**Background**

Commercial gyms want a seated rowing machine for training the back and arms, loaded with the weight discs they already own. It has a seat, a chest support and a handle for each hand. Many people use it each day and reset it between turns. It stands indoors, exposed to sweat, on floors that may not be drilled.

**Goals**

- Each arm works alone or with the other, and a user rowing with one arm can brace the free hand.
- Each hand has two holds, with nothing to adjust.
- The handles travel at least 500 mm back to the chest support, and the hands move apart by at least 100 mm a side.
- The added hand force stays between 0.6 and 1.0 times the disc weight throughout the pull.
- Users are 1.55 to 1.95 m tall and weigh up to 150 kg.
- One hand resets the seat height, over at least 200 mm in steps of no more than 35 mm.
- A loaded handle that is let go lands softly.

**Constraints**

- Discs have bores of 50.4 to 51 mm and are up to 450 mm across. Each side takes 100 kg and at least 220 mm of stacked discs, which clear the frame throughout the pull.
- The machine stands unanchored, and nothing yields, with 100 kg on one side or both.
- Floor space at rest, discs included, is 1.6 x 1.6 m. Moving discs stay below a 2.6 m ceiling.
- Empty mass is at most 170 kg, so that a crew can carry it in.
- Volume is 300 a year, in batches.
- The maker is a steel fabricator. The volume doesn't pay for stamping dies or die-casting tools, and a bent bar gets one bend radius.

# The design

**What the pull does to the machine**

A side's 100 kg of discs weighs 0.98 kN. At a force ratio of 1.0 each hand pulls about 1 kN, so two hands press the chest against its pad with 2 kN. The user puts 1.5 kN on the seat. Discs hang beside whatever lifts them, so they twist it as well as load it.

**1. Swinging levers, hung from above**

Cables from the handles to guided disc carriages would also work. At these force ratios the carriages rise 370 to 620 mm for a 620 mm pull. That means two sets of guides, pulleys and cables that wear. A lever needs two bearings.

A pivot near the floor, 740 mm under the grip with the lever upright at the start, drops the grip about 380 mm during the pull, to below the seat top. I put the pivots overhead, at 1,695 mm. The level grip hangs 858 mm below and rises toward the ribs.

The discs sit 514 mm behind the pivot, so the level grip starts at 514/858 = 0.60 of their weight. A 50 degree swing brings it 620 mm back, to the chest pad's face. Each lever's plane is turned 16 degrees, closing toward the front, which carries each hand about 180 mm outward.

**2. A V-shaped lever and a bowed upright**

A straight arm from pivot to handle would run through the head beam under the pivot. The lever therefore goes back 535 mm to a drum that carries the discs, then 822 mm down and forward to the handles. A straight upright would cross that lower arm, so each upright bows forward at a knee.

Discs centred 217 mm outside the lever's plane twist it with 0.98 kN x 217 mm = 213 N m. A single flat bar is poor in twist. Each arm is a closed box of two 120 x 25 x 2 mm tubes joined by 2.5 mm webs.

The same twist puts 213 N m / 129 mm = 1.65 kN on each 6205 bearing, plus half the disc weight and half the pull. One boring pass after welding lines up both seats.

**3. Horns and handles**

A 45 x 5 mm steel core runs through the drum and is welded into both its ends. A 50 mm stainless sleeve takes the wear and gives 246 mm for discs. The horn rises 3 degrees toward its tip, so the discs stay on.

Each lever has a level and a steep bar of 28 x 5 mm tube, bent at 42 mm radius. The level bar sees 0.99 kN x 220 mm / 1.79 cm³ = 122 MPa, about half the yield of S235.

**4. A frame that closes the pull on itself**

The chest pushes the post forward while the hands pull the pivots back. A free-standing post would put 2 kN x 1.0 m = 2.0 kN m of twist into the rear crossmember. A tie and a bridge at 1,150 mm join the post to both uprights, so most of the pull closes above the floor.

The rails set the stability. The sleeve that holds the discs ends at most 670 mm from the midline as the lever swings, and the floor pads reach 690 mm, so 100 kg on one side can't tip the machine sideways.

The fixed handle for the free hand hangs under the tie.

**5. A seat that locks under its own load**

A pull pin in a drilled post needs one hand for the pin and another for the seat. I overhang the seat from the post instead. A low catch bar bears on a toothed rack and a high roller on the far side of the post. The user's weight gives 1.5 kN x 265 mm / 98 mm = 4.1 kN on each, which holds the catch home.

Each tooth is a 22 degree ramp with a ledge square to it. Lifting the seat's free edge by 7 degrees moves the catch about 12 mm, clear of teeth 10 mm deep. Springs close it again. Nine places at 30 mm pitch span 240 mm.

The 20 x 15 mm catch bar is the most highly stressed piece I have worked out, at about 150 MPa across its 128 mm span. At 2.5 times the user that becomes 375 MPa, past the yield of S235, so the bar is cut from 15 mm plate of weldable S420.

**6. Landing**

At rest the discs press the lower arm onto a rubber bumper with 0.98 kN x 514/571 = 0.88 kN. An 8 mm strike plate spreads the blow toward the side walls of the thin tube.

**Making 300 a year**

- **Frame and lever tubes:** sawn from stock, drilled in jigs and MIG welded. Mitres are plane. Thin walls carry no frame threads; welded bushes do.
- **Plates, webs and cheeks:** laser cut from stock thicknesses with round corners.
- **Hubs, axles, horn plugs and caps:** turned. Axle journals are ground.
- **Rack:** acetal bar. Because ledge and ramp are square, one tilted set-up mills both.
- **Glides:** milled from PA6 plate.
- **Pads:** routed plywood, moulded foam and sewn vinyl.
- **Bumpers and buffers:** compression-moulded rubber.
- **Finish:** powder coat on the weldments, with bores and threads masked.
- **Bought:** 6205 and 6901 sealed bearings, circlips, screws, inserts, rivet nuts, T-nuts, plugs, piping and printed notices.

**Assembly**

1. Weld and coat the base, uprights, post, levers and carriage.
2. Fit the floor pads and bumpers. Stand the uprights and the post, with its rack and track, on the base.
3. Tighten the bridge first. It draws the uprights in along slots that allow 3 mm each way. Then tighten the feet.
4. Screw on the tread covers.
5. Fit bearings, axles, horns, notices and grips to the levers at the bench. Set each lever astride its head beam, bolt the brackets, then fit caps and locking screws.
6. Roll the seat's runner up onto the track, close the carriage round it and bolt on the pads.

**Check against the brief**

The model doesn't yet have the changes that are still called for below. They and the buyer's answers must come before release.

| Target | Verdict |
|---|---|
| Arms independent, free hand braced | Arms met: each lever has its own pivot. Bracing not shown for short users: the fixed handle's middle is about 560 mm from a 1.55 m user's shoulder, before any sideways offset, against a 570 mm arm. Its place must be worked out again |
| Two holds a hand | Met |
| Handle travel 500 mm | Met for users who reach the grips: 560 mm steep, 625 mm level |
| Hands part 100 mm a side | Met: about 160 mm steep, 180 mm level |
| Force ratio 0.6 to 1.0 | Missed: the steep grip starts at 0.55. The level grip runs from 0.60 to 0.82 at the chest, and just passes 1.0 if pulled on to 65 degrees. The drum must sit 0.60 x 938 = 563 mm behind the pivot, with a stop at 55 degrees (0.95). The longer arms, their tighter elbow and the stop have to be laid out |
| Users 1.55 to 1.95 m | Missed: the seat top runs from 554 to 793 mm and the reach is long, which favours tall users. A 1.55 m user's arm is about 570 mm. The steep and level grips start 660 and 725 mm ahead of the shoulder and, on the lowest seat, about 320 and 240 mm below it, where that arm reaches only 470 and 515 mm ahead. A pedal must therefore bring the grips at least 210 mm nearer for the start, which leaves about 370 mm of steep travel and 415 mm of level. Question to the buyer: may short users pull less than 500 mm? The lowest seat is also about 495 mm above the treads, against a lower leg of about 400 mm in shoes, so the treads must rise or the seat come lower |
| Users up to 150 kg | Sums hold at rest; proof load to be tested. At 2.5 times the user the catch bar sees 375 MPa, and its S420 yields at 420 MPa |
| Seat range and step | Met: 240 mm and 30 mm |
| One-handed reset | To be tested: estimated 120 N at the free edge |
| Soft landing | Missed: let go at the 55 degree stop, the discs fall 0.52 m. 0.98 kN x 0.52 m = 510 J takes 13 kN over the bumper's 40 mm, so each lever needs a damper that brakes only its fall, yet to be sized |
| Disc bore and stack | Met: 50 mm horn, 246 mm. The sleeve's tolerance must keep it under 50.4 mm |
| Discs clear the frame | Met: at least 19 mm sideways from the head beam at rest, more as they rise |
| Stands with 100 kg on one side or both | Met by the pad positions: sideways as above, and lengthwise the centres of seat and discs stay at least 185 mm inside the pads' ends |
| Nothing yields | Worked stresses reach 150 MPa; proof load to be tested. Daily use isn't covered: the welds of levers and stop stubs still need a fatigue sum |
| Floor 1.6 x 1.6 m | Met: 1.44 m long, 1.45 m wide with full horns |
| Ceiling 2.6 m | Met: discs reach 2.33 m in a pull |
| Mass 170 kg | Missed: 192 kg. Question to the buyer: may it come in as bolted sections? |
| Sweat | Missed: the track, axles, roller pin, pivot spacers and some smaller pieces are only blackened and the seat springs are bare, so they will rust. They need plating or stainless steel |

The excess mass comes with the broad base, the bowed uprights and the boxed levers. The horns rest about 1.55 m up, which is high for loading heavy discs; that follows from the overhead pivot. A dropped disc can injure, but lower levers would bring the steep grips down to a tall user's knees. A notice on the arm beside each horn therefore says that heavy discs take two people, and stays in sight behind a 450 mm disc. Loading must still be tried by a 1.55 m user. The hazard stays open: the horns must come lower, unless the buyer accepts loading by two people. If the seat is set down very gently, the catch can perch on a tooth's tip over 1 to 2 mm of each 30 mm step, then slip under a sitter, so tooth and catch must be reshaped until tests show no perch.

design.py (build123d, millimetres) builds the pieces and their assembly, and ends with product, the parts list, where each made piece names the folder of its shop programs. Its other words: bodies: what moves as one, the first standing still; joins: how the copies of a body hold; joints: a tree, each at 0 in the pose drawn; holds_by: the pair that keeps a setting, or hand, or load; flexible: thin and springy; stops: copies that meet at the end of a range; followers: pushed along until they touch; springs: their two ends; order: each copy with the way it comes from, and how far; show: about six seconds of the product at work; set: formed after fitting; seat: steadied by a rider; carries: the load of its use; yearly: how many are made in a year; spec: the ratings, loads, sizes and flows of such a product. Part 1 of 2:

FILE: design.py
"""Plate-loaded seated low row. The user faces +y; copies are numbered from the user's right."""
from collections import namedtuple
from functools import cache
from math import asin, atan, copysign, cos, degrees, radians, sqrt, tan

from build123d import *


Section = namedtuple("Section", "w h wall")                            # box tube; corner radius two walls
Cut = namedtuple("Cut", "section length start end", defaults=(0, 0))   # a length of it, ends tilted about x
Tube = namedtuple("Tube", "d wall length")
Pad = namedtuple("Pad", "rear front length thick crown bolts staples")
Bearing = namedtuple("Bearing", "bore d w split")                      # split: across the inner ring
UP, DOWN = (Align.CENTER, Align.CENTER, Align.MIN), (Align.CENTER, Align.CENTER, Align.MAX)

# Stock
WALL, SHEET = 2.5, 2
PLATE, HEAVY_PLATE = 5, 8
FRAME_TUBE, CROSS_TUBE, REAR_TUBE = Section(150, 70, WALL), Section(100, 50, WALL), Section(90, 50, WALL)
UPRIGHT_TUBE, POST_TUBE, TIE_TUBE = FRAME_TUBE._replace(wall=3), Section(90, 50, 5), Section(50, 50, 5)
FLANGE_TUBE, BRIDGE_TUBE = Section(120, 25, SHEET), TIE_TUBE._replace(wall=6)
CLEAR = {6: 6.6, 8: 9, 10: 11, 12: 13.5}                               # clearance holes
WASHER = {6: (6.4, 12, 1.6), 8: (8.4, 16, 1.6), 10: (10.5, 20, 2), 12: (13, 24, 2.5)}   # ISO 7089
EDGE = 0.5                                                             # broken edges
FIT, SLIP = 0.25, 0.5                                                  # play on bare bright stock, and on coated
WELD_GROOVE, SQUEEZE = 1.5, 1                                          # chamfer for a bead dressed flush; nip of rubber
VENT = 4                                                               # in tubes that are welded shut
FLOAT, WIDE_WASHER = 3, (13, 35, 5)                                    # each way between weldments; DIN 6340 M12

# Base
FLOOR_PAD = (130, 100, 5)
FLOOR_PAD_IN, FLOOR_PAD_R = 70, 10
END_SLOPE = 18
RAIL = Cut(FRAME_TUBE, 1410, -END_SLOPE, END_SLOPE)
RAIL_X, RAIL_Y, POST_Y, TOWER_Y = 625, 15, 494, 988
FRONT_CROSS = Cut(CROSS_TUBE, 2 * RAIL_X - FRAME_TUBE.w)
REAR_CROSS = Cut(REAR_TUBE, FRONT_CROSS.length)
BUSH_D, BUSH_L, BUSH_THREAD = 22, 50, 28                               # welded M12 bushes
BUSH_HOLE = BUSH_D + FIT
TREAD_L, TREAD_X, TREAD_DROP, TREAD_T = 438, 323, 37, 3                # grained sheet, drawn smooth
TREAD_SCREWS, TREAD_HOLE = (-200, 0, 200), 7
RIVET_D, RIVET_HEAD, RIVET_L, RIVET_THREAD = 9, 1.5, 12, 7             # M6 blind rivet nuts as set

# Uprights and head beams
TOWER_X, SPLAY = 220, 16
FOOT_PLATE, FOOT_BOLTS = (260, 110), (220, 50)
LEAN_OUT, LEAN_BACK, BEAM_SLOPE = 21, 17, 28
KNEE_MITRE = (LEAN_OUT + LEAN_BACK) / 2
LEG = Cut(UPRIGHT_TUBE, 820, LEAN_OUT, KNEE_MITRE)
MAST = Cut(UPRIGHT_TUBE, 735, -KNEE_MITRE, BEAM_SLOPE - LEAN_BACK)
BEAM = Cut(FRAME_TUBE, 402, END_SLOPE)
BEAM_TAIL = 282
PLUGS, PLUG_HOLE, PLUG_HEAD = (295, 435), 16, 20
BRACKET_L, BRACKET_T, BRACKET_BOLTS = 150, 20, (116, 30)
BRACKET_X = 76                                                         # on turned bosses, proud of the beam
PIVOT_AHEAD, PIVOT_ABOVE = 40, 105
BUMPER, BUMPER_BACK = (80, 45, 40), 45
STRIKE_PLATE = (110, 60)                                               # leads the bumper's blow into the flange's side walls
BUMPER_SCREWS, BUMPER_WELL, BUMPER_FLOOR, BUMPER_HOLE = 40, 22, 10, 11.6
BUMPER_SLEEVE = Tube(12, 1.5, BUMPER_FLOOR - SQUEEZE)

# Pivots
BEARING = Bearing(25, 52, 15, 33.6)                                    # 6205-2RS
HUB_D, HUB_L = 70, 144
HUB_BORE = BEARING.d - 0.02                                            # M7 right through, so that one pass bores both seats
CLIP, CLIP_GROOVE = (55, 46, 2), 2.15                                  # DIN 472 52 x 2 as fitted, behind each outer ring
SHOULDER_X = HUB_L / 2 - BEARING.w
AXLE_D, AXLE_L, AXLE_THREAD = 24.96, 2 * (BRACKET_X + BRACKET_T - 1), 24
AXLE_BODY, SPACER_D, SPACER_BORE = 32, 32, 26
PIVOT_CAP_H, PIVOT_CAP_RIM, PIVOT_CAP_SEAT = 20, 8, 9
LOCK_ANGLE, LOCK_L = 76, 25                                            # M8 set screw in the back of each bracket's head

# Levers: 50 degrees bring the level grip 620 back, to the chest pad's face; a level pull on it is 0.60 to 0.82 of the discs' weight
UPPER_L, UPPER_SLOPE, LOWER_L, LOWER_SLOPE = 535, 16, 822, 49
DRUM = Tube(130, 3, 124)
DRUM_END_R, DOME_D, DOME_H = 4, 70, 16
BOSS_D, BOSS_L = 60, 130
FLANGE_INSET, WEB_X, WEB_T = 2, 50, 2.5
FLANGE_Y = DRUM.d / 2 - FLANGE_INSET - FLANGE_TUBE.h / 2
DRUM_X = DRUM.length / 2 + HEAVY_PLATE
HORN = Tube(50, 2, 246)                                                # takes Olympic discs, bore 50.4 to 51
BUFFER_D, BUFFER_T = 75, 25
BUFFER_BORE, BUFFER_RELIEF = 44, 6                                     # tight on the core
HORN_RISE, HORN_CAP_H, HORN_END = 3, 23, BUFFER_T - SQUEEZE + HORN.length
HORN_SPIGOT, HORN_CAP_SEAT, CAP_WELL = 10, 12, 17
CORE_IN, CORE_HOLE, HORN_PLUG_L = 4, 45.8, 15
CORE = Tube(45, 5, 2 * DRUM_X - CORE_IN + HORN_END - HORN_SPIGOT)      # the cap's spigot seats on its end
CORE_OFFSET = (DRUM_X - HEAVY_PLATE / 2) * tan(radians(HORN_RISE))
NOTICE, NOTICE_T, NOTICE_AT = (90, 28), 0.5, 290                       # on the upper arm, clear of a 450 mm disc's rim

# Handles: corners from the middle of the boss, x outward
BAR_D, BAR_WALL, BAR_BEND = 28, 5, 42
BAR_HOLE, BALL_BORE = BAR_D + FIT, BAR_D + SLIP
LEVEL_BAR = [(0, 0, 0), (205, 0, 0), (224, -116, -77), (-110, -21, -97)]
STEEP_BAR = [(0, 0, 0), (-180, 0, 0), (-131, -126, -277)]              # the two pass each other with room for a finger
GRIP = Tube(35, 3, 206)
BALL_D, BALL_FACE, BALL_SEAT, COLLAR_BACK, BALL_BACK = 44, 11, 8, 15, 20
BALL_FLOOR, BAR_IN_BALL = 10, 8
DOG_D, DOG_L, SET_THREAD = 4, 3, 7                                     # ISO 4028 M6 x 10, in cross holes of the bar
BALL_PITCH = GRIP.length + 2 * BALL_SEAT

# Seat post; heights are measured along it
POST_LEAN = 6
POST = Cut(POST_TUBE, 1125, POST_LEAN)
POST_PLATE, POST_BOLTS = (180, 70), 144
TIE_Z = 1150
BRIDGE_PLATE, BRIDGE_PLATE_UP, BRIDGE_BOLTS = (70, 245), 80, (55, 175)   # up the masts from the bridge
STEADY = Tube(22, 2.5, 250)
STEADY_Y, STEADY_LEAN, STEADY_RING, STEADY_CAP_L = 936, 24, 15, 21
STEADY_BORE, STEADY_CAP_DEPTH = STEADY.d + FIT, 16
STEADY_SLEEVE = Tube(30, 4, 165)
PLACES, PITCH, FIRST_HOLLOW = 9, 30, 305
RACK_W, RACK_T, RACK_ROOT, RACK_END_R = 90, 30, 10, 5
RACK_FROM, TOP_LUG, RACK_TO = -35, 268, 292                            # from the first hollow
RAMP, TOOTH_R = 22, 1
RACK_SCREWS = [(0, h) for h in (-20, 50, 110, 170, 230, 280)]          # behind lugs and teeth
INSERT_L, INSERT_HOLE, INSERT_DEPTH = 9.5, 8.2, 11                     # M6 heat-set inserts, clamped on the sleeves' ends
POST_SLEEVE = Tube(12, 2.5, POST_TUBE.h)                               # round each rack screw
TRACK_W, TRACK_T, SUNK_HEAD = 110, 6, 13.5                             # it overhangs the post, for the keeper wheels
TRACK_FROM, TRACK_L = -58, 410
TICK, FIRST_TICK = (12, 1.5, 0.4), 442
GUARD_W, GUARD_D, GUARD_L, GUARD_FROM, GUARD_SCREW = 80, 32, 194, 672, 164
BLOCK, BLOCK_THREAD = 20, 16

# Carriage: outlines are (y, z, corner radius) from the roller's axis
ROLLER_H = 405
ROLLER_D, ROLLER_BORE, PIN_D, PIN_THREAD = 35, 18.25, 18, 22
CATCH = (20, 15)                                                       # cut from 15 mm plate: along a ledge, along a ramp
SEAT_RAKE, TILT, CHEEK_X, CHEEK_TOP = 3, 7, 64, -26
CHEEK = [(29, 34, 26), (-6, -168, 40), (-170, -157, 500), (-370, -103, 600), (-520, -42, 8),
         (-520, CHEEK_TOP, 2), (-125, CHEEK_TOP, 15), (-100, 34, 20)]
WINDOWS = [[(-190, -50, 8), (-202, -113, 14), (-272, -99, 8), (-262, -50, 8)],
           [(-301, -50, 6), (-312, -87, 6), (-415, -50, 4)]]
STRAP, STRAP_BOLTS = (182, 40), 162

# Runner: two glides on the roller pin, with keeper wheels behind the track and hook wheels on its face
WHEEL, WHEEL_PLAY = Bearing(12, 24, 6, 15.8), 0.3                      # 6901-2RS
KEEPER, HOOK = (-(ROLLER_D + WHEEL.d) / 2 - TRACK_T - WHEEL_PLAY, 0), ((WHEEL.d - ROLLER_D) / 2, -135)
GLIDE = [(18, 18, 16), (5, -147, 12), (-24, -147, 12), (-24, -76, 8), (-54, -76, 12), (-104, -22, 8), (-64, 18, 16)]
GLIDE_STEP = [(-92, 31), (-26, -43), (-26, -62), (-54, -90)]           # edge of its thick part, which houses the spring
GLIDE_H, GLIDE_T, GLIDE_X = 16, 8, CHEEK_X - SLIP
SPIGOT_D, JOURNAL_D, JOURNAL_HOLE = WHEEL.bore + 0.04, WHEEL.bore + 0.01, WHEEL.bore - 0.05   # press fits
COLLAR_D, COLLAR_H = 15, 1                                             # they touch the inner rings only
WHEEL_X, HOOK_AXLE_L = GLIDE_X - GLIDE_T - COLLAR_H - WHEEL.w, 2 * (GLIDE_X - SLIP)
SPRING, SPRING_FREE, SPRING_COILS = Tube(13, 1.8, 42), 53, 13          # the pair closes the catch with 9 N m, and 16 at full tilt
SPRING_BLOCK, SPRING_ARM, SPRING_ANGLE = (14, 22, 14), 70, 44          # on each cheek's lower screw
BLOCK_POCKET, SPRING_SEAT, POCKET_DEPTH, POCKET_R = (27, 30), (8, 22), 14, 3.5

# Upholstery
SEAT, SEAT_Y = Pad(482, 308, 432, 88, 8, (STRAP_BOLTS, 250), 36), -360
CHEST, CHEST_H = Pad(226, 238, 324, 142, 3, (STRAP_BOLTS, 190), 24), 968
PAD_CORNER, PAD_EDGE, PIPING_D = 30, 14, 3
BOARD_T, BOARD_EDGE, VINYL, TURN_IN = 18, 6, 0.8, 22
T_NUT_D, T_NUT_L = 10, 11
SEAM, STAPLE, STAPLE_WIRE, STAPLE_IN = 6, (12.8, 1, 10), 0.7, 15       # seam allowance; series 80 staples


def at(y=0, z=0, turn=0):
    """A step in side view: move, then turn about x."""
    return Location((0, y, z), (turn, 0, 0))


def across(side, x):
    """x out to that side, with z pointing outward."""
    return Location((side * x, 0, 0), (0, side * 90, 0))


def way(frame, x, y, z):
    return (frame * Pos(x, y, z)).position - frame.position


def along(frame):
    return way(frame, 0, 0, 1)


def butt(frame, face):
    """Length and end tilt of a tube that runs along frame's z to the xy plane of face."""
    face = frame.inverse() * face
    normal = along(face)
    return face.position.dot(normal) / normal.Z, degrees(atan(-normal.Y / normal.Z))


# Frames of reference. Those from AT_LEG to AT_BRIDGE lie in a lever's plane, SIDE[1] or SIDE[-1].
SIDES, FLIP, SWAP = (1, -1), Rot(180, 0, 0), Rot(0, 0, 180)
SIDE = {s: Location((s * TOWER_X, TOWER_Y, 0), (0, 0, s * SPLAY)) for s in SIDES}
BASE_Z = FLOOR_PAD[2]
DECK_Z = BASE_Z + CROSS_TUBE.h
FACE_X, FACE_Y = FRAME_TUBE.w / 2, FRAME_TUBE.h / 2
AT_LEG = at(0, DECK_Z + HEAVY_PLATE, -LEAN_OUT)
AT_MAST = AT_LEG * at(0, LEG.length, 2 * KNEE_MITRE)
AT_BEAM = AT_MAST * at(0, MAST.length, MAST.end) * at(-BEAM_TAIL, FACE_Y, -90)
AT_BRACKET = AT_BEAM * at(0, BEAM.length - BRACKET_L / 2, 90)
AT_PIVOT = AT_BRACKET * at(PIVOT_AHEAD, PIVOT_ABOVE)
AT_UPPER = Pos(AT_PIVOT.position) * at(turn=UPPER_SLOPE - 90) * at(0, -UPPER_L)
AT_DRUM = Pos(AT_UPPER.position)
AT_LOWER = AT_DRUM * at(turn=-LOWER_SLOPE - 90)
AT_BOSS = Pos((AT_LOWER * at(0, LOWER_L)).position)

Arm = namedtuple("Arm", "length tip_d taper")
UPPER, LOWER = (Arm(l, d, degrees(asin((DRUM.d - d) / 2 / l))) for l, d in ((UPPER_L, HUB_D), (LOWER_L, BOSS_D)))
ELBOW_MITRE = 90 - (UPPER_SLOPE + LOWER_SLOPE + UPPER.taper + LOWER.taper) / 2
MITRE_Z = FLANGE_Y * tan(radians(ELBOW_MITRE))


def flange_frame(arm, inner):
    return at(turn=arm.taper) * at(FLANGE_Y, MITRE_Z if inner else 0)


def flange_copes(arm, inner):
    """The rounds that a flange is coped to, as (centre, radius): the tip's, then the drum's."""
    rounds = [(arm.length, arm.tip_d)] + ([] if inner else [(0, DRUM.d)])
    return [((flange_frame(arm, inner).inverse() * at(0, z)).position, d / 2) for z, d in rounds]


def flange_cut(arm, inner):
    return Cut(FLANGE_TUBE, flange_copes(arm, inner)[0][0].Z, ELBOW_MITRE if inner else 0)


AT_STRIKE = AT_LOWER * SWAP * flange_frame(LOWER, True) * at(FLANGE_TUBE.h / 2, flange_cut(LOWER, True).length - BUMPER_BACK, -90)
AT_BUMPER = AT_STRIKE * at(0, HEAVY_PLATE + BUMPER[2], 180)
AT_STUB = AT_BUMPER * at(0, -HEAVY_PLATE, 180)
STUB_L, STUB_END = butt(AT_STUB, AT_MAST * at(-FACE_Y, 0, 90))
STUB = Cut(REAR_TUBE, STUB_L, 0, STUB_END)
BRIDGE_H = butt(AT_MAST, at(0, TIE_Z))[0]
AT_BRIDGE = AT_MAST * at(0, BRIDGE_H)
BRIDGE_X, BRIDGE_Y, _ = (SIDE[1] * AT_BRIDGE * across(-1, FACE_X + HEAVY_PLATE)).position
BRIDGE = Cut(BRIDGE_TUBE, 2 * BRIDGE_X, SPLAY, -SPLAY)

POST_FACE = POST_TUBE.h / 2
AT_POST = at(POST_Y, DECK_Z + HEAVY_PLATE, -POST_LEAN)
AT_TIE = at(BRIDGE_Y - TIE_TUBE.h / 2, TIE_Z, 90)
TIE_L, TIE_END = butt(AT_TIE, AT_POST * at(POST_FACE, 0, 90))
TIE = Cut(TIE_TUBE, TIE_L, 0, TIE_END)
AT_STEADY = at(STEADY_Y, TIE_Z - TIE_TUBE.h / 2, 180 - STEADY_LEAN)
AT_SLEEVE = AT_STEADY * at(0, STEADY.length - STEADY_RING - STEADY_SLEEVE.length)
AT_RACK = AT_POST * at(-POST_FACE, FIRST_HOLLOW, 90)
AT_TRACK = AT_POST * SWAP * at(-POST_FACE, FIRST_HOLLOW, 90)
AT_BLOCK = AT_POST * at(POST_FACE + BLOCK / 2, GUARD_FROM + GUARD_SCREW)
AT_CHEST = AT_POST * at(-POST_FACE - PLATE, CHEST_H, 90)
AT_ROLLER = AT_POST * at(POST_FACE + TRACK_T + ROLLER_D / 2, ROLLER_H)
AT_CARRIAGE = AT_ROLLER * at(turn=SEAT_RAKE)
AT_CATCH = AT_RACK * at(0, RACK_ROOT, RAMP)
AT_SEAT = AT_CARRIAGE * at(SEAT_Y, CHEEK_TOP + PLATE)

# In a glide's outline: the spring block with the catch home and at full tilt; x runs along its spring
BLOCK_HOME, BLOCK_TILTED = (Rot(0, 0, 90 + SPRING_ANGLE - tilt) * Pos(0, SPRING_ARM) for tilt in (0, TILT))
AT_SPRING_BLOCK = AT_ROLLER * at(turn=SPRING_ANGLE) * at(-SPRING_ARM)

# Seat travel: the tilted catch meets the rack's bottom lug with its nose and the top lug with its heel.
NOSE, HEEL = (AT_ROLLER * at(turn=-TILT) * AT_ROLLER.inverse() * AT_CATCH * at(y, TOOTH_R) for y in (TOOTH_R, CATCH[1] - TOOTH_R))
SEAT_LOW = (TOOTH_R - (AT_CATCH.inverse() * NOSE).position.Y) / cos(radians(RAMP))
SEAT_HIGH = TOP_LUG - TOOTH_R - (AT_RACK.inverse() * HEEL).position.Y

# The user's reach ends a pull, at 50 to 65 degrees. A lever swings clear until, lifted right over, it would lie on the beam cap.
CAP_EDGE = (AT_BEAM * at(-FACE_Y, BEAM.length + PLATE)).position - AT_PIVOT.position
SWING = 180 + UPPER_SLOPE - UPPER.taper - degrees(atan(CAP_EDGE.Z / CAP_EDGE.Y) + asin((HUB_D / 2 - FLANGE_INSET) / CAP_EDGE.length))


def pair(pitch, y=0):
    return [(s * pitch / 2, y) for s in SIDES]


def four(x_pitch, y_pitch):
    return pair(x_pitch, -y_pitch / 2) + pair(x_pitch, y_pitch / 2)


def handed(corners, side):
    return [Vector(side * x, y, z) for x, y, z in corners]


def horn_frame(side):
    """The root of a horn, with z along it. It rises toward its tip, so that the discs stay on."""
    return SIDE[side] * AT_DRUM * at(turn=90) * across(side, 0) * at(turn=-HORN_RISE) * at(0, DRUM_X / cos(radians(HORN_RISE)))


def grip_frame(corners, side):
    """The centre of a handle's end ball, from the boss: z runs back along the bar, y points away from the user."""
    *_, before, corner, end = handed(corners, side)
    back = corner - end
    normal = back.cross(corner - before)
    return Plane(end, normal.cross(back) * copysign(1, normal.Y), back).location * Pos(0, 0, BAR_IN_BALL)


# Hole patterns: each hole is a frame on a wall, with z pointing out of it

def vent(cut, face):
    return [at(face * cut.section.h / 2, cut.length / 4, -face * 90)]


def top_and_bottom(cut, spots):
    return [Pos(y, 0, cut.length / 2 + x) * at(s * cut.section.h / 2, 0, -s * 90) for s in SIDES for x, y in spots]


def cross_holes(grip):
    return [grip * at(BAR_D / 2, z, -90) for z in (0, BALL_PITCH)]


FOOT_SPOTS = [(s * TOWER_X + x, y) for s in SIDES for x, y in four(*FOOT_BOLTS)]
FRONT_HOLES = top_and_bottom(FRONT_CROSS, FOOT_SPOTS)
REAR_HOLES = top_and_bottom(REAR_CROSS, pair(POST_BOLTS))
TREAD_HOLES = [at(0, REAR_CROSS.length / 2 + s * TREAD_X + x) * across(face, REAR_TUBE.w / 2)
               for s in SIDES for face in SIDES for x in TREAD_SCREWS]
PLUG_HOLES = {s: [at(0, h) * across(s, FACE_X) for h in PLUGS] for s in SIDES}
BRIDGE_HOLES = [at(0, BRIDGE_H + h) * across(s, FACE_X) for s in SIDES for h in BRIDGE_BOLTS]
RAIL_VENT, BRIDGE_VENT, POST_VENT = vent(RAIL, 1), vent(BRIDGE, 1), [at(POST_FACE, GUARD_FROM + GUARD_L / 2, -90)]
BEAM_VENT, DRUM_VENT = [at(FACE_Y, BEAM_TAIL, -90)], [at(DRUM.d / 2, DRUM.length / 2, -90)]
FRONT_VENT, STUB_VENT, TIE_VENT = vent(FRONT_CROSS, -1), vent(STUB, -1), vent(TIE, -1)
POST_HOLES = [Pos(x) * at(s * POST_FACE, FIRST_HOLLOW + h, -s * 90) for s in SIDES for x, h in RACK_SCREWS]
BEAM_HOLES = [AT_BEAM.inverse() * AT_BRACKET * at(*p) * across(s, FACE_X) for s in SIDES for p in four(*BRACKET_BOLTS)]
SET_SCREW = at(BALL_D / 2, 0, -90)
AXLE_LOCK = Pos(PIVOT_AHEAD, PIVOT_ABOVE, BRACKET_T / 2) * Rot(0, 0, LOCK_ANGLE) * at(HUB_D / 2, 0, -90)


# Shapes that several pieces share

def box_tube(cut):
    w, h, wall = cut.section
    with BuildPart() as tube:
        with BuildSketch(Plane.XY.offset(-h)):
            RectangleRounded(w, h, 2 * wall)
            RectangleRounded(w - 2 * wall, h - 2 * wall, wall, mode=Mode.SUBTRACT)
        extrude(amount=cut.length + 2 * h)
        split(bisect_by=Plane(at(0, 0, cut.start)), keep=Keep.TOP)
        split(bisect_by=Plane(at(0, cut.length, cut.end)), keep=Keep.BOTTOM)
    return tube.part


def drilled_tube(cut, *sets):
    """Each set is (holes, diameter)."""
    with BuildPart() as tube:
        add(box_tube(cut))
        for holes, d in sets:
            with Locations(holes):
                Hole(d / 2, 2 * cut.section.wall)
    return tube.part


def ring(d, bore, length, edge=0):
    with BuildPart() as piece:
        Cylinder(d / 2, length, align=UP)
        if edge:
            chamfer(piece.edges().filter_by(GeomType.CIRCLE), edge)
        if bore:
            Hole(bore / 2)
    return piece.part


def round_tube(tube):
    return ring(tube.d, tube.d - 2 * tube.wall, tube.length)

def plate(size, thick, corner, holes=(), hole_d=0):
    with BuildPart() as piece:
        with BuildSketch():
            RectangleRounded(*size, corner)
            if holes:
                with Locations(holes):
                    Circle(hole_d / 2, mode=Mode.SUBTRACT)
        extrude(amount=thick)
    return piece.part


def dome(d, rim, height, flat=0):
    """A disc with a spherical crown, flat over its middle."""
    r, f, rise = d / 2, flat / 2, height - rim
    below = (r * r - f * f - rise * rise) / (2 * rise)
    with BuildPart() as piece:
        with BuildSketch(Plane.XZ):
            with BuildLine():
                Polyline(*([(f, height)] if f else []), (0, height), (0, 0), (r, 0), (r, rim))
                RadiusArc((f, height), (r, rim), sqrt(r * r + below * below))
            make_face()
        revolve()
    return piece.part


def outline(corners):
    """A polygon from (x, y, corner radius)."""
    with BuildSketch() as shape:
        with BuildLine():
            Polyline([c[:2] for c in corners], close=True)
        make_face()
        for x, y, r in corners:
            if r:
                fillet(shape.vertices().sort_by_distance((x, y))[0], r)
    return shape.sketch


def shouldered_bar(body, shoulder_x, journal, length, to_grind=0):
    with BuildPart() as bar:
        add(ring(journal + 2 * to_grind, 0, length, 1 + to_grind))
        with Locations(at(0, length / 2)):
            Cylinder(body / 2, 2 * shoulder_x)
    return bar.part


def weld_bush(length):
    """It passes through both walls of a tube, and is welded in each."""
    with BuildPart() as bush:
        add(ring(BUSH_D, 0, length, WELD_GROOVE))
        with Locations(at(0, length)):
            Hole(6, BUSH_THREAD)
    return bush.part

def tapped_ends(bar, length, d, depth):
    with BuildPart() as piece:
        add(bar)
        with Locations(at(0, length), FLIP):
            Hole(d / 2, depth)
    return piece.part


# Base

def make_rail():
    return drilled_tube(RAIL, (RAIL_VENT, VENT))


def make_sloped_cap():
    return plate((FRAME_TUBE.w, FRAME_TUBE.h / cos(radians(END_SLOPE))), SHEET, 2 * WALL)


def make_floor_pad():
    return plate(FLOOR_PAD[:2], FLOOR_PAD[2], FLOOR_PAD_R)


def make_front_crossmember():
    return drilled_tube(FRONT_CROSS, (FRONT_HOLES, BUSH_HOLE), (FRONT_VENT, VENT))


def make_rear_crossmember():
    return drilled_tube(REAR_CROSS, (REAR_HOLES, BUSH_HOLE), (TREAD_HOLES, RIVET_D))


def make_threaded_bush():
    return weld_bush(BUSH_L)


def channel(width, depth, length, thick, radius):
    """A folded channel along y: the inside of its back lies on z = 0 and its legs rise to depth."""
    with BuildPart() as piece:
        with BuildSketch(Plane.XZ):
            with Locations((0, depth)):
                RectangleRounded(width + 2 * thick, 2 * (depth + thick), radius + thick)
                RectangleRounded(width, 2 * depth, radius, mode=Mode.SUBTRACT)
        extrude(amount=length / 2, both=True)
        split(bisect_by=Plane.XY.offset(depth), keep=Keep.BOTTOM)
    return piece.part


TREAD = (REAR_TUBE.w + 2 * RIVET_HEAD, TREAD_DROP, TREAD_L, TREAD_T, TREAD_T)


def make_tread_cover():
    with BuildPart() as cover:
        add(channel(*TREAD))
        with Locations([at(y, REAR_TUBE.h / 2) * across(1, 0) for y in TREAD_SCREWS]):
            Hole(TREAD_HOLE / 2)
    return cover.part


# Uprights

def make_foot_plate():
    with BuildPart() as foot:
        with BuildSketch():
            RectangleRounded(*FOOT_PLATE, 4)
            with Locations(four(*FOOT_BOLTS)):     # slots let the upright slide against the bridge
                SlotCenterToCenter(2 * FLOAT, CLEAR[12], mode=Mode.SUBTRACT)
        extrude(amount=HEAVY_PLATE)
    return foot.part


def make_right_leg():
    return drilled_tube(LEG, (PLUG_HOLES[1], PLUG_HOLE))


def make_left_leg():
    return drilled_tube(LEG, (PLUG_HOLES[-1], PLUG_HOLE))


def make_mast():
    return drilled_tube(MAST, (BRIDGE_HOLES, BUSH_HOLE))


def make_mast_boss():
    return weld_bush(UPRIGHT_TUBE.w)


def make_head_beam():
    return drilled_tube(BEAM, (BEAM_HOLES, BUSH_HOLE), (BEAM_VENT, VENT))


def make_beam_boss():
    return tapped_ends(ring(BUSH_D, 0, 2 * BRACKET_X, WELD_GROOVE), 2 * BRACKET_X, 12, BUSH_THREAD)


def make_beam_cap():
    return plate(FRAME_TUBE[:2], PLATE, 2 * WALL)


def make_stop_stub():
    return drilled_tube(STUB, (STUB_VENT, VENT))


def make_stop_plate():
    return plate(REAR_TUBE[:2], HEAVY_PLATE, 2 * WALL, pair(BUMPER_SCREWS), 8)


def make_bumper():
    with BuildPart() as bumper:
        with BuildSketch():
            RectangleRounded(*BUMPER[:2], 6)
        extrude(amount=BUMPER[2], taper=1)
        fillet(bumper.edges().group_by(Axis.Z)[-1], 3)
        with BuildSketch(Plane.XY.offset(BUMPER_FLOOR)):
            with Locations(pair(BUMPER_SCREWS)):
                Circle(BUMPER_WELL / 2)
        extrude(amount=BUMPER[2], taper=-1, mode=Mode.SUBTRACT)
        with Locations(pair(BUMPER_SCREWS)):
            Hole(BUMPER_HOLE / 2)
    return bumper.part


def make_bumper_sleeve():
    return round_tube(BUMPER_SLEEVE)


# Pivots

def make_pivot_bracket():
    """x runs forward along the head beam; a sloping back leads up to the round head."""
    half, pivot, neck = BRACKET_L / 2, (PIVOT_AHEAD, PIVOT_ABOVE), (PIVOT_AHEAD - HUB_D / 2, PIVOT_ABOVE)
    with BuildPart() as bracket:
        with BuildSketch() as shape:
            with BuildLine():
                Polyline(neck, (-half, FACE_Y), (-half, -FACE_Y), (half, -FACE_Y), (half, PIVOT_ABOVE))
                CenterArc(pivot, HUB_D / 2, 0, 180)
            make_face()
            fillet(shape.vertices().sort_by_distance((-half, -FACE_Y))[:4], 4)
            with Locations(four(*BRACKET_BOLTS)):
                Circle(CLEAR[12] / 2, mode=Mode.SUBTRACT)
            with Locations(pivot):
                Circle(BEARING.bore / 2, mode=Mode.SUBTRACT)
        extrude(amount=BRACKET_T)
        with Locations(AXLE_LOCK):
            Hole(4, HUB_D / 2)
    return bracket.part


def make_axle(to_grind=0):
    return tapped_ends(shouldered_bar(AXLE_BODY, SHOULDER_X, AXLE_D, AXLE_L, to_grind), AXLE_L, 10, AXLE_THREAD)


def make_outer_spacer():
    return ring(SPACER_D, SPACER_BORE, BRACKET_X - HUB_L / 2)


def make_pivot_cap():
    with BuildPart() as cap:
        add(dome(HUB_D, PIVOT_CAP_RIM, PIVOT_CAP_H, 21))
        with Locations(at(0, PIVOT_CAP_H)):
            CounterBoreHole(CLEAR[10] / 2, CAP_WELL / 2, PIVOT_CAP_H - PIVOT_CAP_SEAT)
    return cap.part


def make_hub(bore=HUB_BORE):
    with BuildPart() as hub:
        add(ring(HUB_D, 0, HUB_L, EDGE))
        with Locations(at(0, HUB_L), FLIP):
            CounterSinkHole(bore / 2, HUB_BORE / 2 + EDGE, counter_sink_angle=90)
            with Locations(at(0, -BEARING.w - CLIP[2])):
                Cylinder(CLIP[0] / 2, CLIP_GROOVE, align=UP, mode=Mode.SUBTRACT)
    return hub.part


# Levers

def flange(arm, inner):
    cut = flange_cut(arm, inner)
    with BuildPart() as tube:
        add(drilled_tube(cut, (vent(cut, -1), VENT)))
        for centre, radius in flange_copes(arm, inner):
            with Locations(Pos(centre) * across(1, 0)):
                Hole(radius)
    return tube.part


def web(arm):
    """Fills the gap between an arm's flanges; x runs from the drum's axis to the tip's."""
    root = (FLANGE_Y - FLANGE_TUBE.h / 2) / cos(radians(arm.taper))
    tip = root - arm.length * tan(radians(arm.taper))
    with BuildPart() as piece:
        with BuildSketch() as shape:
            Polygon((0, root), (0, -root), (arm.length, -tip), (arm.length, tip), align=None)
            Circle(DRUM.d / 2, mode=Mode.SUBTRACT)
            with Locations((arm.length, 0)):
                Circle(arm.tip_d / 2, mode=Mode.SUBTRACT)
            corners = shape.vertices().sort_by(Axis.Y)
            fillet([corners[0], corners[-1]], 1)
        extrude(amount=WEB_T)
    return piece.part


def make_upper_outer_flange():
    return flange(UPPER, False)


def make_upper_inner_flange():
    return flange(UPPER, True)


def make_lower_outer_flange():
    return flange(LOWER, False)


def make_lower_inner_flange():
    return flange(LOWER, True)


def make_upper_web():
    return web(UPPER)


def make_lower_web():
    return web(LOWER)


def make_strike_plate():
    return plate(STRIKE_PLATE, HEAVY_PLATE, 4)


def make_drum():
    with BuildPart() as drum:
        add(round_tube(DRUM))
        with Locations(DRUM_VENT):
            Hole(VENT / 2, 2 * DRUM.wall)
    return drum.part


def make_drum_end():
    with BuildPart() as end:
        Cylinder(DRUM.d / 2, HEAVY_PLATE, align=UP)
        fillet(end.edges().sort_by(Axis.Z)[-1], DRUM_END_R)
        with Locations((0, CORE_OFFSET)):
            Hole(CORE_HOLE / 2)
    return end.part


def make_drum_dome():
    return dome(DOME_D, 4, DOME_H)


def make_horn_core():
    return round_tube(CORE)


def make_horn_plug():
    return ring(CORE.d - 2 * CORE.wall - 0.4, 10, HORN_PLUG_L)


def make_horn_sleeve():
    return round_tube(HORN)


def make_horn_cap():
    with BuildPart() as cap:
        add(dome(HORN.d, 5, HORN_CAP_H, 21))
        Cylinder(HORN.d / 2 - HORN.wall - 0.2, HORN_SPIGOT, align=DOWN)
        with Locations(at(0, HORN_CAP_H)):
            CounterBoreHole(CLEAR[10] / 2, CAP_WELL / 2, HORN_CAP_H - HORN_CAP_SEAT)
    return cap.part


def make_buffer():
    with BuildPart() as buffer:
        with BuildSketch(Plane.XY.offset(BUFFER_T)):
            Circle(BUFFER_D / 2)
        extrude(amount=-2 * BUFFER_T, taper=-1)
        fillet(buffer.edges().sort_by(Axis.Z)[-1], 2)
        with Locations(at(0, -BUFFER_RELIEF / 2, 180)):     # room for the weld
            CounterSinkHole(BUFFER_BORE / 2, CORE.d / 2 + 1.5 * BUFFER_RELIEF, counter_sink_angle=90)
        split(bisect_by=Plane(at(turn=HORN_RISE)), keep=Keep.TOP)
    return buffer.part


def make_handle_boss():
    return ring(BOSS_D, BAR_HOLE, BOSS_L, 2)


def bent_bar(shape, side):
    corners = handed(shape, side)
    with BuildPart() as bar:
        with BuildLine() as path:
            FilletPolyline(corners, radius=BAR_BEND)
        with BuildSketch(Plane(corners[0], z_dir=corners[1] - corners[0])):
            Circle(BAR_D / 2)
            Circle(BAR_D / 2 - BAR_WALL, mode=Mode.SUBTRACT)
        sweep(path=path.line)
        with Locations(cross_holes(grip_frame(shape, side))):
            Hole((DOG_D + SLIP) / 2, BAR_D + 1)
    return bar.part


def make_right_level_handle():
    return bent_bar(LEVEL_BAR, 1)


def make_left_level_handle():
    return bent_bar(LEVEL_BAR, -1)


def make_steep_handle():
    return bent_bar(STEEP_BAR, 1)


def make_grip():
    return round_tube(GRIP)     # knurled, but drawn smooth


def grip_ball(back, bore_depth):
    with BuildPart() as ball:
        Sphere(BALL_D / 2)
        split(bisect_by=Plane.XY.offset(BALL_FACE), keep=Keep.BOTTOM)
        split(bisect_by=Plane.XY.offset(-back), keep=Keep.TOP)
        with Locations(at(0, BALL_FACE)):
            CounterBoreHole(BALL_BORE / 2, GRIP.d / 2 + 0.1, BALL_FACE - BALL_SEAT, bore_depth)
        with Locations(SET_SCREW):
            Hole(3, BALL_D / 2)
    return ball.part


def make_grip_collar():
    return grip_ball(COLLAR_BACK, BALL_D)


def make_grip_ball():
    return grip_ball(BALL_BACK, BALL_FACE + BALL_FLOOR)


# Seat post

def make_post_plate():
    return plate(POST_PLATE, HEAVY_PLATE, 4, pair(POST_BOLTS), CLEAR[12])


def make_post():
    with BuildPart() as post:
        add(drilled_tube(POST, (POST_HOLES, POST_SLEEVE.d + FIT), (POST_VENT, VENT)))
        with BuildSketch(Plane.YZ.offset(POST_TUBE.w / 2)):     # a tick for each seat height
            with Locations([(0, FIRST_TICK + k * PITCH) for k in range(PLACES)]):
                SlotOverall(*TICK[:2])
        extrude(amount=-TICK[2], mode=Mode.SUBTRACT)
    return post.part


def make_post_cap():
    return plate(POST_TUBE[:2], SHEET, 2 * POST_TUBE.wall)


def make_post_sleeve():
    return round_tube(POST_SLEEVE)


def make_tie():
    return drilled_tube(TIE, (TIE_VENT, VENT))


def make_bridge():
    return drilled_tube(BRIDGE, (BRIDGE_VENT, VENT))


def make_bridge_plate():
    return plate(BRIDGE_PLATE, HEAVY_PLATE, 4, [(0, h - BRIDGE_PLATE_UP) for h in BRIDGE_BOLTS], 12 + 2 * FLOAT)


def make_pad_strap():
    return plate(STRAP, PLATE, 12, pair(STRAP_BOLTS), CLEAR[8])


def make_steady_handle():
    with BuildPart() as handle:
        with Locations(at(0, -STEADY.d)):
            add(round_tube(STEADY._replace(length=STEADY.length + STEADY.d)))
        split(bisect_by=Plane(at(turn=STEADY_LEAN)), keep=Keep.TOP)
    return handle.part


def make_steady_sleeve():
    return round_tube(STEADY_SLEEVE)


def make_steady_collar():
    return ring(STEADY_SLEEVE.d, STEADY_BORE, STEADY_RING, EDGE)


def make_steady_cap():
    with BuildPart() as cap:
        add(ring(STEADY_SLEEVE.d, 0, STEADY_CAP_L))
        fillet(cap.edges().sort_by(Axis.Z)[0], 3)
        with Locations(at(0, STEADY_CAP_L)):
            Hole(STEADY_BORE / 2, STEADY_CAP_DEPTH)
    return cap.part


def make_rack():
    """y runs up the post from the first hollow; a ramp and a ledge join the hollows, and a tall lug closes each end."""
    slope, tip = tan(radians(RAMP)), PITCH * cos(radians(RAMP)) ** 2
    teeth = [(k * PITCH + y, RACK_ROOT + y * slope) for k in range(PLACES) for y in (0, tip if k < PLACES - 1 else TOP_LUG - k * PITCH)]
    with BuildPart() as rack:
        with BuildSketch(Plane.YZ):
            add(outline([(RACK_FROM, 0, 0), (RACK_TO, 0, 0), (RACK_TO, RACK_T, RACK_END_R), (TOP_LUG, RACK_T, TOOTH_R),
                         *[(*corner, TOOTH_R) for corner in reversed(teeth)],
                         ((RACK_ROOT - RACK_T) * slope, RACK_T, 0), (RACK_FROM, RACK_T, RACK_END_R)]))
        extrude(amount=RACK_W / 2, both=True)
        with Locations(RACK_SCREWS):
            Cylinder(INSERT_HOLE / 2, INSERT_DEPTH, align=UP, mode=Mode.SUBTRACT)
            with Locations(at(0, INSERT_DEPTH)):
                Cone(INSERT_HOLE / 2, 0, 0.3 * INSERT_HOLE, align=UP, mode=Mode.SUBTRACT)
    return rack.part


def make_track():
    with BuildPart() as track:
        with Locations(at(TRACK_FROM + TRACK_L / 2)):
            Box(TRACK_W, TRACK_L, TRACK_T, align=UP)
        with Locations([(x, y, TRACK_T) for x, y in RACK_SCREWS]):
            CounterSinkHole(CLEAR[6] / 2, SUNK_HEAD / 2, counter_sink_angle=90)     # ISO 10642 M6
    return track.part


GUARD = (GUARD_W - 2 * SHEET, GUARD_D - SHEET, GUARD_L, SHEET, SHEET)
GUARD_HOLE = (GUARD_SCREW - GUARD_L / 2, GUARD_D - SHEET - BLOCK / 2)


def make_guard():
    with BuildPart() as guard:
        add(channel(*GUARD))
        with Locations(at(*GUARD_HOLE) * across(1, 0)):
            Hole(CLEAR[8] / 2)
    return guard.part


def make_guard_block():
    with BuildPart() as bar:
        Box(BLOCK, BLOCK, GUARD[0], align=UP)
    return tapped_ends(bar.part, GUARD[0], 8, BLOCK_THREAD)


# Carriage

def make_cheek():
    _, *glide_screw = (AT_CARRIAGE.inverse() * AT_SPRING_BLOCK).position
    with BuildPart() as cheek:
        with BuildSketch():
            add(outline(CHEEK))
            for window in WINDOWS:
                add(outline(window), mode=Mode.SUBTRACT)
            Circle(CLEAR[10] / 2, mode=Mode.SUBTRACT)
            with Locations(tuple(glide_screw)):
                Circle(CLEAR[8] / 2, mode=Mode.SUBTRACT)
        extrude(amount=PLATE)
    return cheek.part


def make_catch_bar():
    return plate(CATCH, 2 * CHEEK_X, TOOTH_R)


def make_roller_pin():
    return tapped_ends(ring(PIN_D, 0, 2 * CHEEK_X, EDGE), 2 * CHEEK_X, 10, PIN_THREAD)


def make_roller():
    return ring(ROLLER_D, ROLLER_BORE, TRACK_W, EDGE)


def make_hook_axle():
    return shouldered_bar(COLLAR_D, WHEEL_X, JOURNAL_D, HOOK_AXLE_L)


def make_spring_block():
    with BuildPart() as block:
        Box(*SPRING_BLOCK, align=DOWN)
        Hole(4)
    return block.part

def make_seat_spring():
    return round_tube(SPRING)


def spring_pocket():
    """The block's room, whose end stops the tilt, the spring's channel, and a flat seat for its end."""
    face = SPRING_BLOCK[0] / 2
    with BuildSketch() as pocket:
        with Locations(BLOCK_TILTED * Pos(face)):
            RectangleRounded(*BLOCK_POCKET, POCKET_R, align=(Align.MAX, Align.CENTER))
        with Locations(BLOCK_HOME * Pos(face + SPRING.length)):
            RectangleRounded(*SPRING_SEAT, POCKET_R, align=(Align.MAX, Align.CENTER))
            Rectangle(SPRING.length, SPRING.d + 1, align=(Align.MAX, Align.CENTER))
    return pocket.sketch

def make_left_glide():
    """z runs inward from the cheek. Its thin part slides on the track's edge."""
    with BuildPart() as glide:
        extrude(outline(GLIDE), GLIDE_T, (0, 0, 1))
        with BuildSketch():
            add(outline(GLIDE))
            Polygon(*reversed(GLIDE_STEP), (-200, -90), align=None, mode=Mode.INTERSECT)
        extrude(amount=GLIDE_H)
        with Locations(KEEPER, HOOK):
            Cylinder(COLLAR_D / 2, GLIDE_T + COLLAR_H, align=UP)
        with Locations(KEEPER):
            Cylinder(SPIGOT_D / 2, GLIDE_H, align=UP)
        extrude(spring_pocket(), POCKET_DEPTH, mode=Mode.SUBTRACT)
        Hole(ROLLER_BORE / 2)
        with Locations(HOOK):
            Hole(JOURNAL_HOLE / 2)
    return glide.part


def make_right_glide():
    return mirror(make_left_glide(), Plane.XZ)


# Upholstery

def side_view(pad, length, inset):
    """A pad seen from the side: a crowned face with round corners."""
    x, top, back = length / 2 - inset, pad.thick - inset, inset - VINYL
    with BuildSketch() as side:
        with BuildLine():
            Polyline((-x, top), (-x, back), (x, back), (x, top))
            ThreePointArc((x, top), (0, top + pad.crown), (-x, top))
        make_face()
        fillet(side.vertices().group_by(Axis.Y)[-1], PAD_CORNER - inset)
    return side.sketch


def side_panels(pad):
    slope = (pad.front - pad.rear) / 2 / pad.length
    return [Plane((s * (pad.rear + pad.front) / 4, 0, 0), (slope, s, 0), (s, -slope, 0)) for s in SIDES]


@cache
def cushion(pad, inset):
    """A pad's shape, inset under its vinyl; the board's back lies on z = 0."""
    with BuildPart() as body:
        with BuildSketch(Plane.YZ):
            add(side_view(pad, pad.length, inset))
        extrude(amount=pad.rear, both=True)
        for panel in side_panels(pad):
            split(bisect_by=panel.offset(-inset), keep=Keep.BOTTOM)
        faces = body.faces().sort_by(Axis.X)
        fillet([e for side in (faces[0], faces[-1]) for e in side.edges().sort_by(Axis.Z)[1:]], PAD_EDGE - inset)
        fillet(body.faces().sort_by(Axis.Z)[0].edges(), BOARD_EDGE + VINYL - inset)
    return body.part


def piping(seam):
    with BuildPart() as cord:
        with BuildSketch(Plane(seam @ 0, z_dir=seam % 0)):
            Circle(PIPING_D / 2)
        sweep(path=seam)
    return cord.part


def side_piping(pad):
    """The cord in the seam over a side panel."""
    panel = side_view(pad, pad.length / side_panels(pad)[0].x_dir.Y, PAD_EDGE)
    panel = split(panel, Plane.ZX.offset(BOARD_EDGE + 2 * PIPING_D))
    return piping(Wire(panel.edges().sort_by(Axis.Y)[1:]))


def base_piping(pad):
    """The cord round the edge of the board."""
    return piping(section(cushion(pad, 0), Plane.XY.offset(BOARD_EDGE + PIPING_D)).wire().offset_2d(PIPING_D / 2))


def board(pad):
    with BuildPart() as piece:
        add(cushion(pad, VINYL))
        split(bisect_by=Plane.XY.offset(BOARD_T), keep=Keep.BOTTOM)
        with Locations(four(*pad.bolts)):
            Hole(T_NUT_D / 2)
    return piece.part


def foam(pad):
    with BuildPart() as piece:
        add(cushion(pad, VINYL))
        split(bisect_by=Plane.XY.offset(BOARD_T), keep=Keep.TOP)
    return piece.part


def bare_back(pad):
    """What the turned-in vinyl leaves uncovered of the board's back."""
    return Face(cushion(pad, VINYL).faces().sort_by(Axis.Z)[0].outer_wire().offset_2d(BOARD_EDGE - TURN_IN))


def staples(pad):
    """Evenly round the turn-in; x runs along it and z points out of the board."""
    row = bare_back(pad).outer_wire().offset_2d(TURN_IN - STAPLE_IN)
    return [Plane(row @ (k / pad.staples), row % (k / pad.staples), (0, 0, -1)).offset(VINYL).location for k in range(pad.staples)]


def cover(pad):
    """A centre panel and two side panels, sewn together along the piping."""
    with BuildPart() as piece:
        add(cushion(pad, 0))
        add(cushion(pad, VINYL), mode=Mode.SUBTRACT)
        extrude(bare_back(pad), amount=2 * VINYL, both=True, mode=Mode.SUBTRACT)
    return piece.part


def make_seat_board():
    return board(SEAT)


def make_seat_foam():
    return foam(SEAT)


def make_seat_cover():
    return cover(SEAT)


def make_chest_board():
    return board(CHEST)


def make_chest_foam():
    return foam(CHEST)


def make_chest_cover():
    return cover(CHEST)


# Standard parts

def hexagon(flats, height):
    with BuildPart() as piece:
        with BuildSketch():
            RegularPolygon(flats / 2, 6, major_radius=False)
        extrude(amount=height)
    return piece.part


def screw(head, d, length, key=0):
    with BuildPart() as piece:
        add(head)
        Cylinder(d / 2, length, align=DOWN)
        if key:
            with Locations(at(0, head.bounding_box().max.Z, 180)):
                add(hexagon(key, key / 2), mode=Mode.SUBTRACT)
    return piece.part


def hex_bolt(d, length):
    return screw(hexagon(*{8: (13, 5.3), 12: (18, 7.5)}[d]), d, length)


def cap_screw(d, length):
    return screw(ring({8: 13, 10: 16}[d], 0, d), d, length, d - 2)


def button_screw(d, length):
    return screw(dome(1.75 * d, 0.08 * d, 0.55 * d, 0.75 * d), d, length, d / 2 + 1)


def washer(d):
    bore, outside, thick = WASHER[d]
    return ring(outside, bore, thick)


def inner_ring(bearing):
    return ring(bearing.split, bearing.bore, bearing.w)


def outer_ring(bearing):
    return ring(bearing.d, bearing.split + 0.4, bearing.w)


def make_wide_washer():
    bore, outside, thick = WIDE_WASHER
    return ring(outside, bore, thick)


def make_circlip():
    with BuildPart() as clip:
        add(ring(*CLIP))
        with Locations((CLIP[0] / 2, 0)):
            Hole(8)
    return clip.part


def make_lock_screw():
    with BuildPart() as piece:
        Cylinder(4, LOCK_L, align=DOWN)
        with Locations(FLIP):
            add(hexagon(4, 3), mode=Mode.SUBTRACT)
    return piece.part


def make_horn_notice():
    return plate(NOTICE, NOTICE_T, 3)


def make_staple():
    """Driven flush with the vinyl."""
    crown, wide, leg = STAPLE
    with BuildPart() as staple:
        Box(crown, wide, leg, align=DOWN)
        with Locations(at(0, -STAPLE_WIRE)):
            Box(crown - 2 * STAPLE_WIRE, wide, leg, align=DOWN, mode=Mode.SUBTRACT)
    return staple.part


def make_set_screw():
    """It stands on its shoulder, with the dog point below."""
    return screw(ring(6, 0, SET_THREAD), DOG_D, DOG_L, 3)


def make_rivet_nut():
    with BuildPart() as nut:
        add(screw(ring(13, 0, RIVET_HEAD), RIVET_D, RIVET_L))
        with Locations(at(0, -WALL)):
            Cylinder(6, 2, align=DOWN)
        Hole(3)
    return nut.part


def make_t_nut():
    with BuildPart() as nut:
        add(screw(ring(22, 0, 1.5), T_NUT_D, T_NUT_L))     # without its four prongs
        Hole(4)
    return nut.part


def make_insert():
    with BuildPart() as insert:
        Cylinder(INSERT_HOLE / 2, INSERT_L, align=DOWN)     # without its knurl, 8.7 across, which melts into the rack
        Hole(3)
    return insert.part


def make_hole_plug():
    with BuildPart() as plug:
        add(screw(dome(PLUG_HEAD, 3, 6), PLUG_HOLE, UPRIGHT_TUBE.wall + FIT))
        with Locations(at(0, -UPRIGHT_TUBE.wall - FIT)):
            Cone(PLUG_HOLE / 2 - 0.5, PLUG_HOLE / 2 + 0.4, 6, align=DOWN)
        Cylinder(PLUG_HOLE / 2 - 1.2, 10, align=DOWN, mode=Mode.SUBTRACT)
    return plug.part


def both(frame):
    """That frame in the right lever's plane and in the left one's."""
    return [SIDE[s] * frame for s in SIDES]


def outboard(frame, x):
    return [SIDE[s] * frame * across(s, x) for s in SIDES]


def inboard(frame, x):
    return [SIDE[s] * frame * across(-s, x) for s in SIDES]


def ends(frames, x):
    return [frame * across(s, x) for frame in frames for s in SIDES]


def on_edge(frames, x, thick):
    """Two plates drawn in side view, with their inner faces x from the middle."""
    return [frame * Plane.YZ.offset(start).location for frame in frames for start in (x, -x - thick)]


def lifted(frames, z):
    return [frame * Pos(0, 0, z) for frame in frames]


def placed(piece, frames):
    return [frame * piece for frame in frames]


GRIPS = [SIDE[s] * AT_BOSS * grip_frame(bar, s) for s in SIDES for bar in (LEVEL_BAR, STEEP_BAR)]
WHEELS = ends([AT_ROLLER * at(*KEEPER), AT_ROLLER * at(*HOOK)], WHEEL_X)
SPRINGS = [AT_SPRING_BLOCK * Pos(s * (GLIDE_X - POCKET_DEPTH / 2), 0, SPRING_BLOCK[0] / 2) for s in SIDES]

if __name__ == "__main__":
    rails = [Pos(s * RAIL_X) * at(RAIL_Y, BASE_Z + FACE_Y, -90) for s in SIDES]
    rail_ends = [r * e for r in rails for e in (at(turn=RAIL.start + 180), at(0, RAIL.length, RAIL.end))]
    floor_pads = [Pos(s * RAIL_X, RAIL_Y + y) for s in SIDES for y in (FLOOR_PAD_IN, RAIL.length - FLOOR_PAD_IN)]
    front, rear = (at(y, (BASE_Z + DECK_Z) / 2) * Plane.YZ.offset(-FRONT_CROSS.length / 2).location for y in (TOWER_Y, POST_Y))
    deck = [Pos(x, TOWER_Y + y, DECK_Z) for x, y in FOOT_SPOTS] + [Pos(x, y, DECK_Z) for x, y in pair(POST_BOLTS, POST_Y)]
    mast_bosses = [SIDE[s] * AT_BRIDGE * at(0, h) * across(-s, FACE_X) for s in SIDES for h in BRIDGE_BOLTS]
    bosses = [frame * at(*p) for frame in both(AT_BRACKET) for p in four(*BRACKET_BOLTS)]
    bracket_seats = ends(bosses, BRACKET_X + BRACKET_T)
    bumper_holes = [frame * Pos(*p) for frame in both(AT_BUMPER) for p in pair(BUMPER_SCREWS)]
    bumper_seats = lifted(bumper_holes, BUMPER_SLEEVE.length)
    pivots = both(AT_PIVOT)
    locks = [pivot * Pos(s * (BRACKET_X + BRACKET_T / 2)) * at(turn=LOCK_ANGLE) for pivot in pivots for s in SIDES]
    horns = [horn_frame(s) for s in SIDES]
    horn_caps = lifted(horns, HORN_END)
    turned_over = Location((0, 0, 0), (0, *STEEP_BAR[-1][1:]), 180)
    pads = [(AT_SEAT, SEAT), (AT_CHEST, CHEST)]
    pad_holes = [frame * Pos(*p) for frame, pad in pads for p in four(*pad.bolts)]
    pad_seats = [hole * at(0, -PLATE, 180) for hole in pad_holes]
    guard_seats, glide_seats, pin_seats = ends([AT_BLOCK], GUARD_W / 2), ends([AT_SPRING_BLOCK], CHEEK_X + PLATE), ends([AT_ROLLER], CHEEK_X + PLATE)
    rack_holes = [AT_RACK * Pos(*p) * FLIP for p in RACK_SCREWS]
    rivet_nuts = [rear * hole for hole in TREAD_HOLES]
    tread_seats = lifted(rivet_nuts, RIVET_HEAD + TREAD_T)
    w6, w8, w10, w12 = (thick for _, _, thick in WASHER.values())

    assembly = Compound(children=[
        front * make_front_crossmember(),  # Front crossmember-1
        rear * make_rear_crossmember(),  # Rear crossmember-1
        *placed(make_rail(), rails),  # Rail
        *placed(make_sloped_cap(), rail_ends + both(AT_BEAM * at(turn=BEAM.start + 180))),  # Sloped cap
        *placed(make_floor_pad(), floor_pads),  # Floor pad
        *placed(make_threaded_bush(), lifted(deck, -BUSH_L)),  # Threaded bush
        *placed(make_tread_cover(), [Location((s * TREAD_X, POST_Y, DECK_Z), (180, 0, 90)) for s in SIDES]),  # Tread cover
        *placed(make_foot_plate(), [Pos(s * TOWER_X, TOWER_Y, DECK_Z) for s in SIDES]),  # Foot plate
        SIDE[1] * AT_LEG * make_right_leg(),  # Right leg-1
        SIDE[-1] * AT_LEG * make_left_leg(),  # Left leg-1
        SIDE[1] * AT_MAST * make_mast(),  # Right mast-1
        SIDE[-1] * AT_MAST * make_mast(),  # Left mast-1
        *placed(make_mast_boss(), lifted(mast_bosses, -UPRIGHT_TUBE.w)),  # Mast boss
        *placed(make_head_beam(), both(AT_BEAM)),  # Head beam
        *placed(make_beam_boss(), [boss * across(1, -BRACKET_X) for boss in bosses]),  # Beam boss
        *placed(make_beam_cap(), both(AT_BEAM * at(0, BEAM.length))),  # Beam cap
        *placed(make_stop_stub(), both(AT_STUB)),  # Stop stub
        *placed(make_stop_plate(), both(AT_BUMPER * FLIP)),  # Stop plate
        *placed(make_bumper(), both(AT_BUMPER)),  # Bumper
        *placed(make_bumper_sleeve(), bumper_holes),  # Bumper sleeve
        *placed(make_pivot_bracket(), on_edge(both(AT_BRACKET), BRACKET_X, BRACKET_T)),  # Pivot bracket
        *placed(make_axle(), outboard(AT_PIVOT, -AXLE_L / 2)),  # Axle
        *placed(make_outer_spacer(), ends(pivots, HUB_L / 2)),  # Outer spacer
        *placed(make_pivot_cap(), ends(pivots, BRACKET_X + BRACKET_T)),  # Pivot cap
        *placed(make_hub(), outboard(AT_PIVOT, -HUB_L / 2)),  # Hub
        *placed(make_upper_outer_flange(), both(AT_UPPER * SWAP * flange_frame(UPPER, False))),  # Upper outer flange
        *placed(make_upper_inner_flange(), both(AT_UPPER * flange_frame(UPPER, True))),  # Upper inner flange
        *placed(make_lower_outer_flange(), both(AT_LOWER * flange_frame(LOWER, False))),  # Lower outer flange
        *placed(make_lower_inner_flange(), both(AT_LOWER * SWAP * flange_frame(LOWER, True))),  # Lower inner flange
        *placed(make_upper_web(), on_edge(both(AT_UPPER * at(turn=90)), WEB_X - WEB_T, WEB_T)),  # Upper web
        *placed(make_lower_web(), on_edge(both(AT_LOWER * at(turn=90)), WEB_X - WEB_T, WEB_T)),  # Lower web
        *placed(make_strike_plate(), both(AT_STRIKE)),  # Strike plate
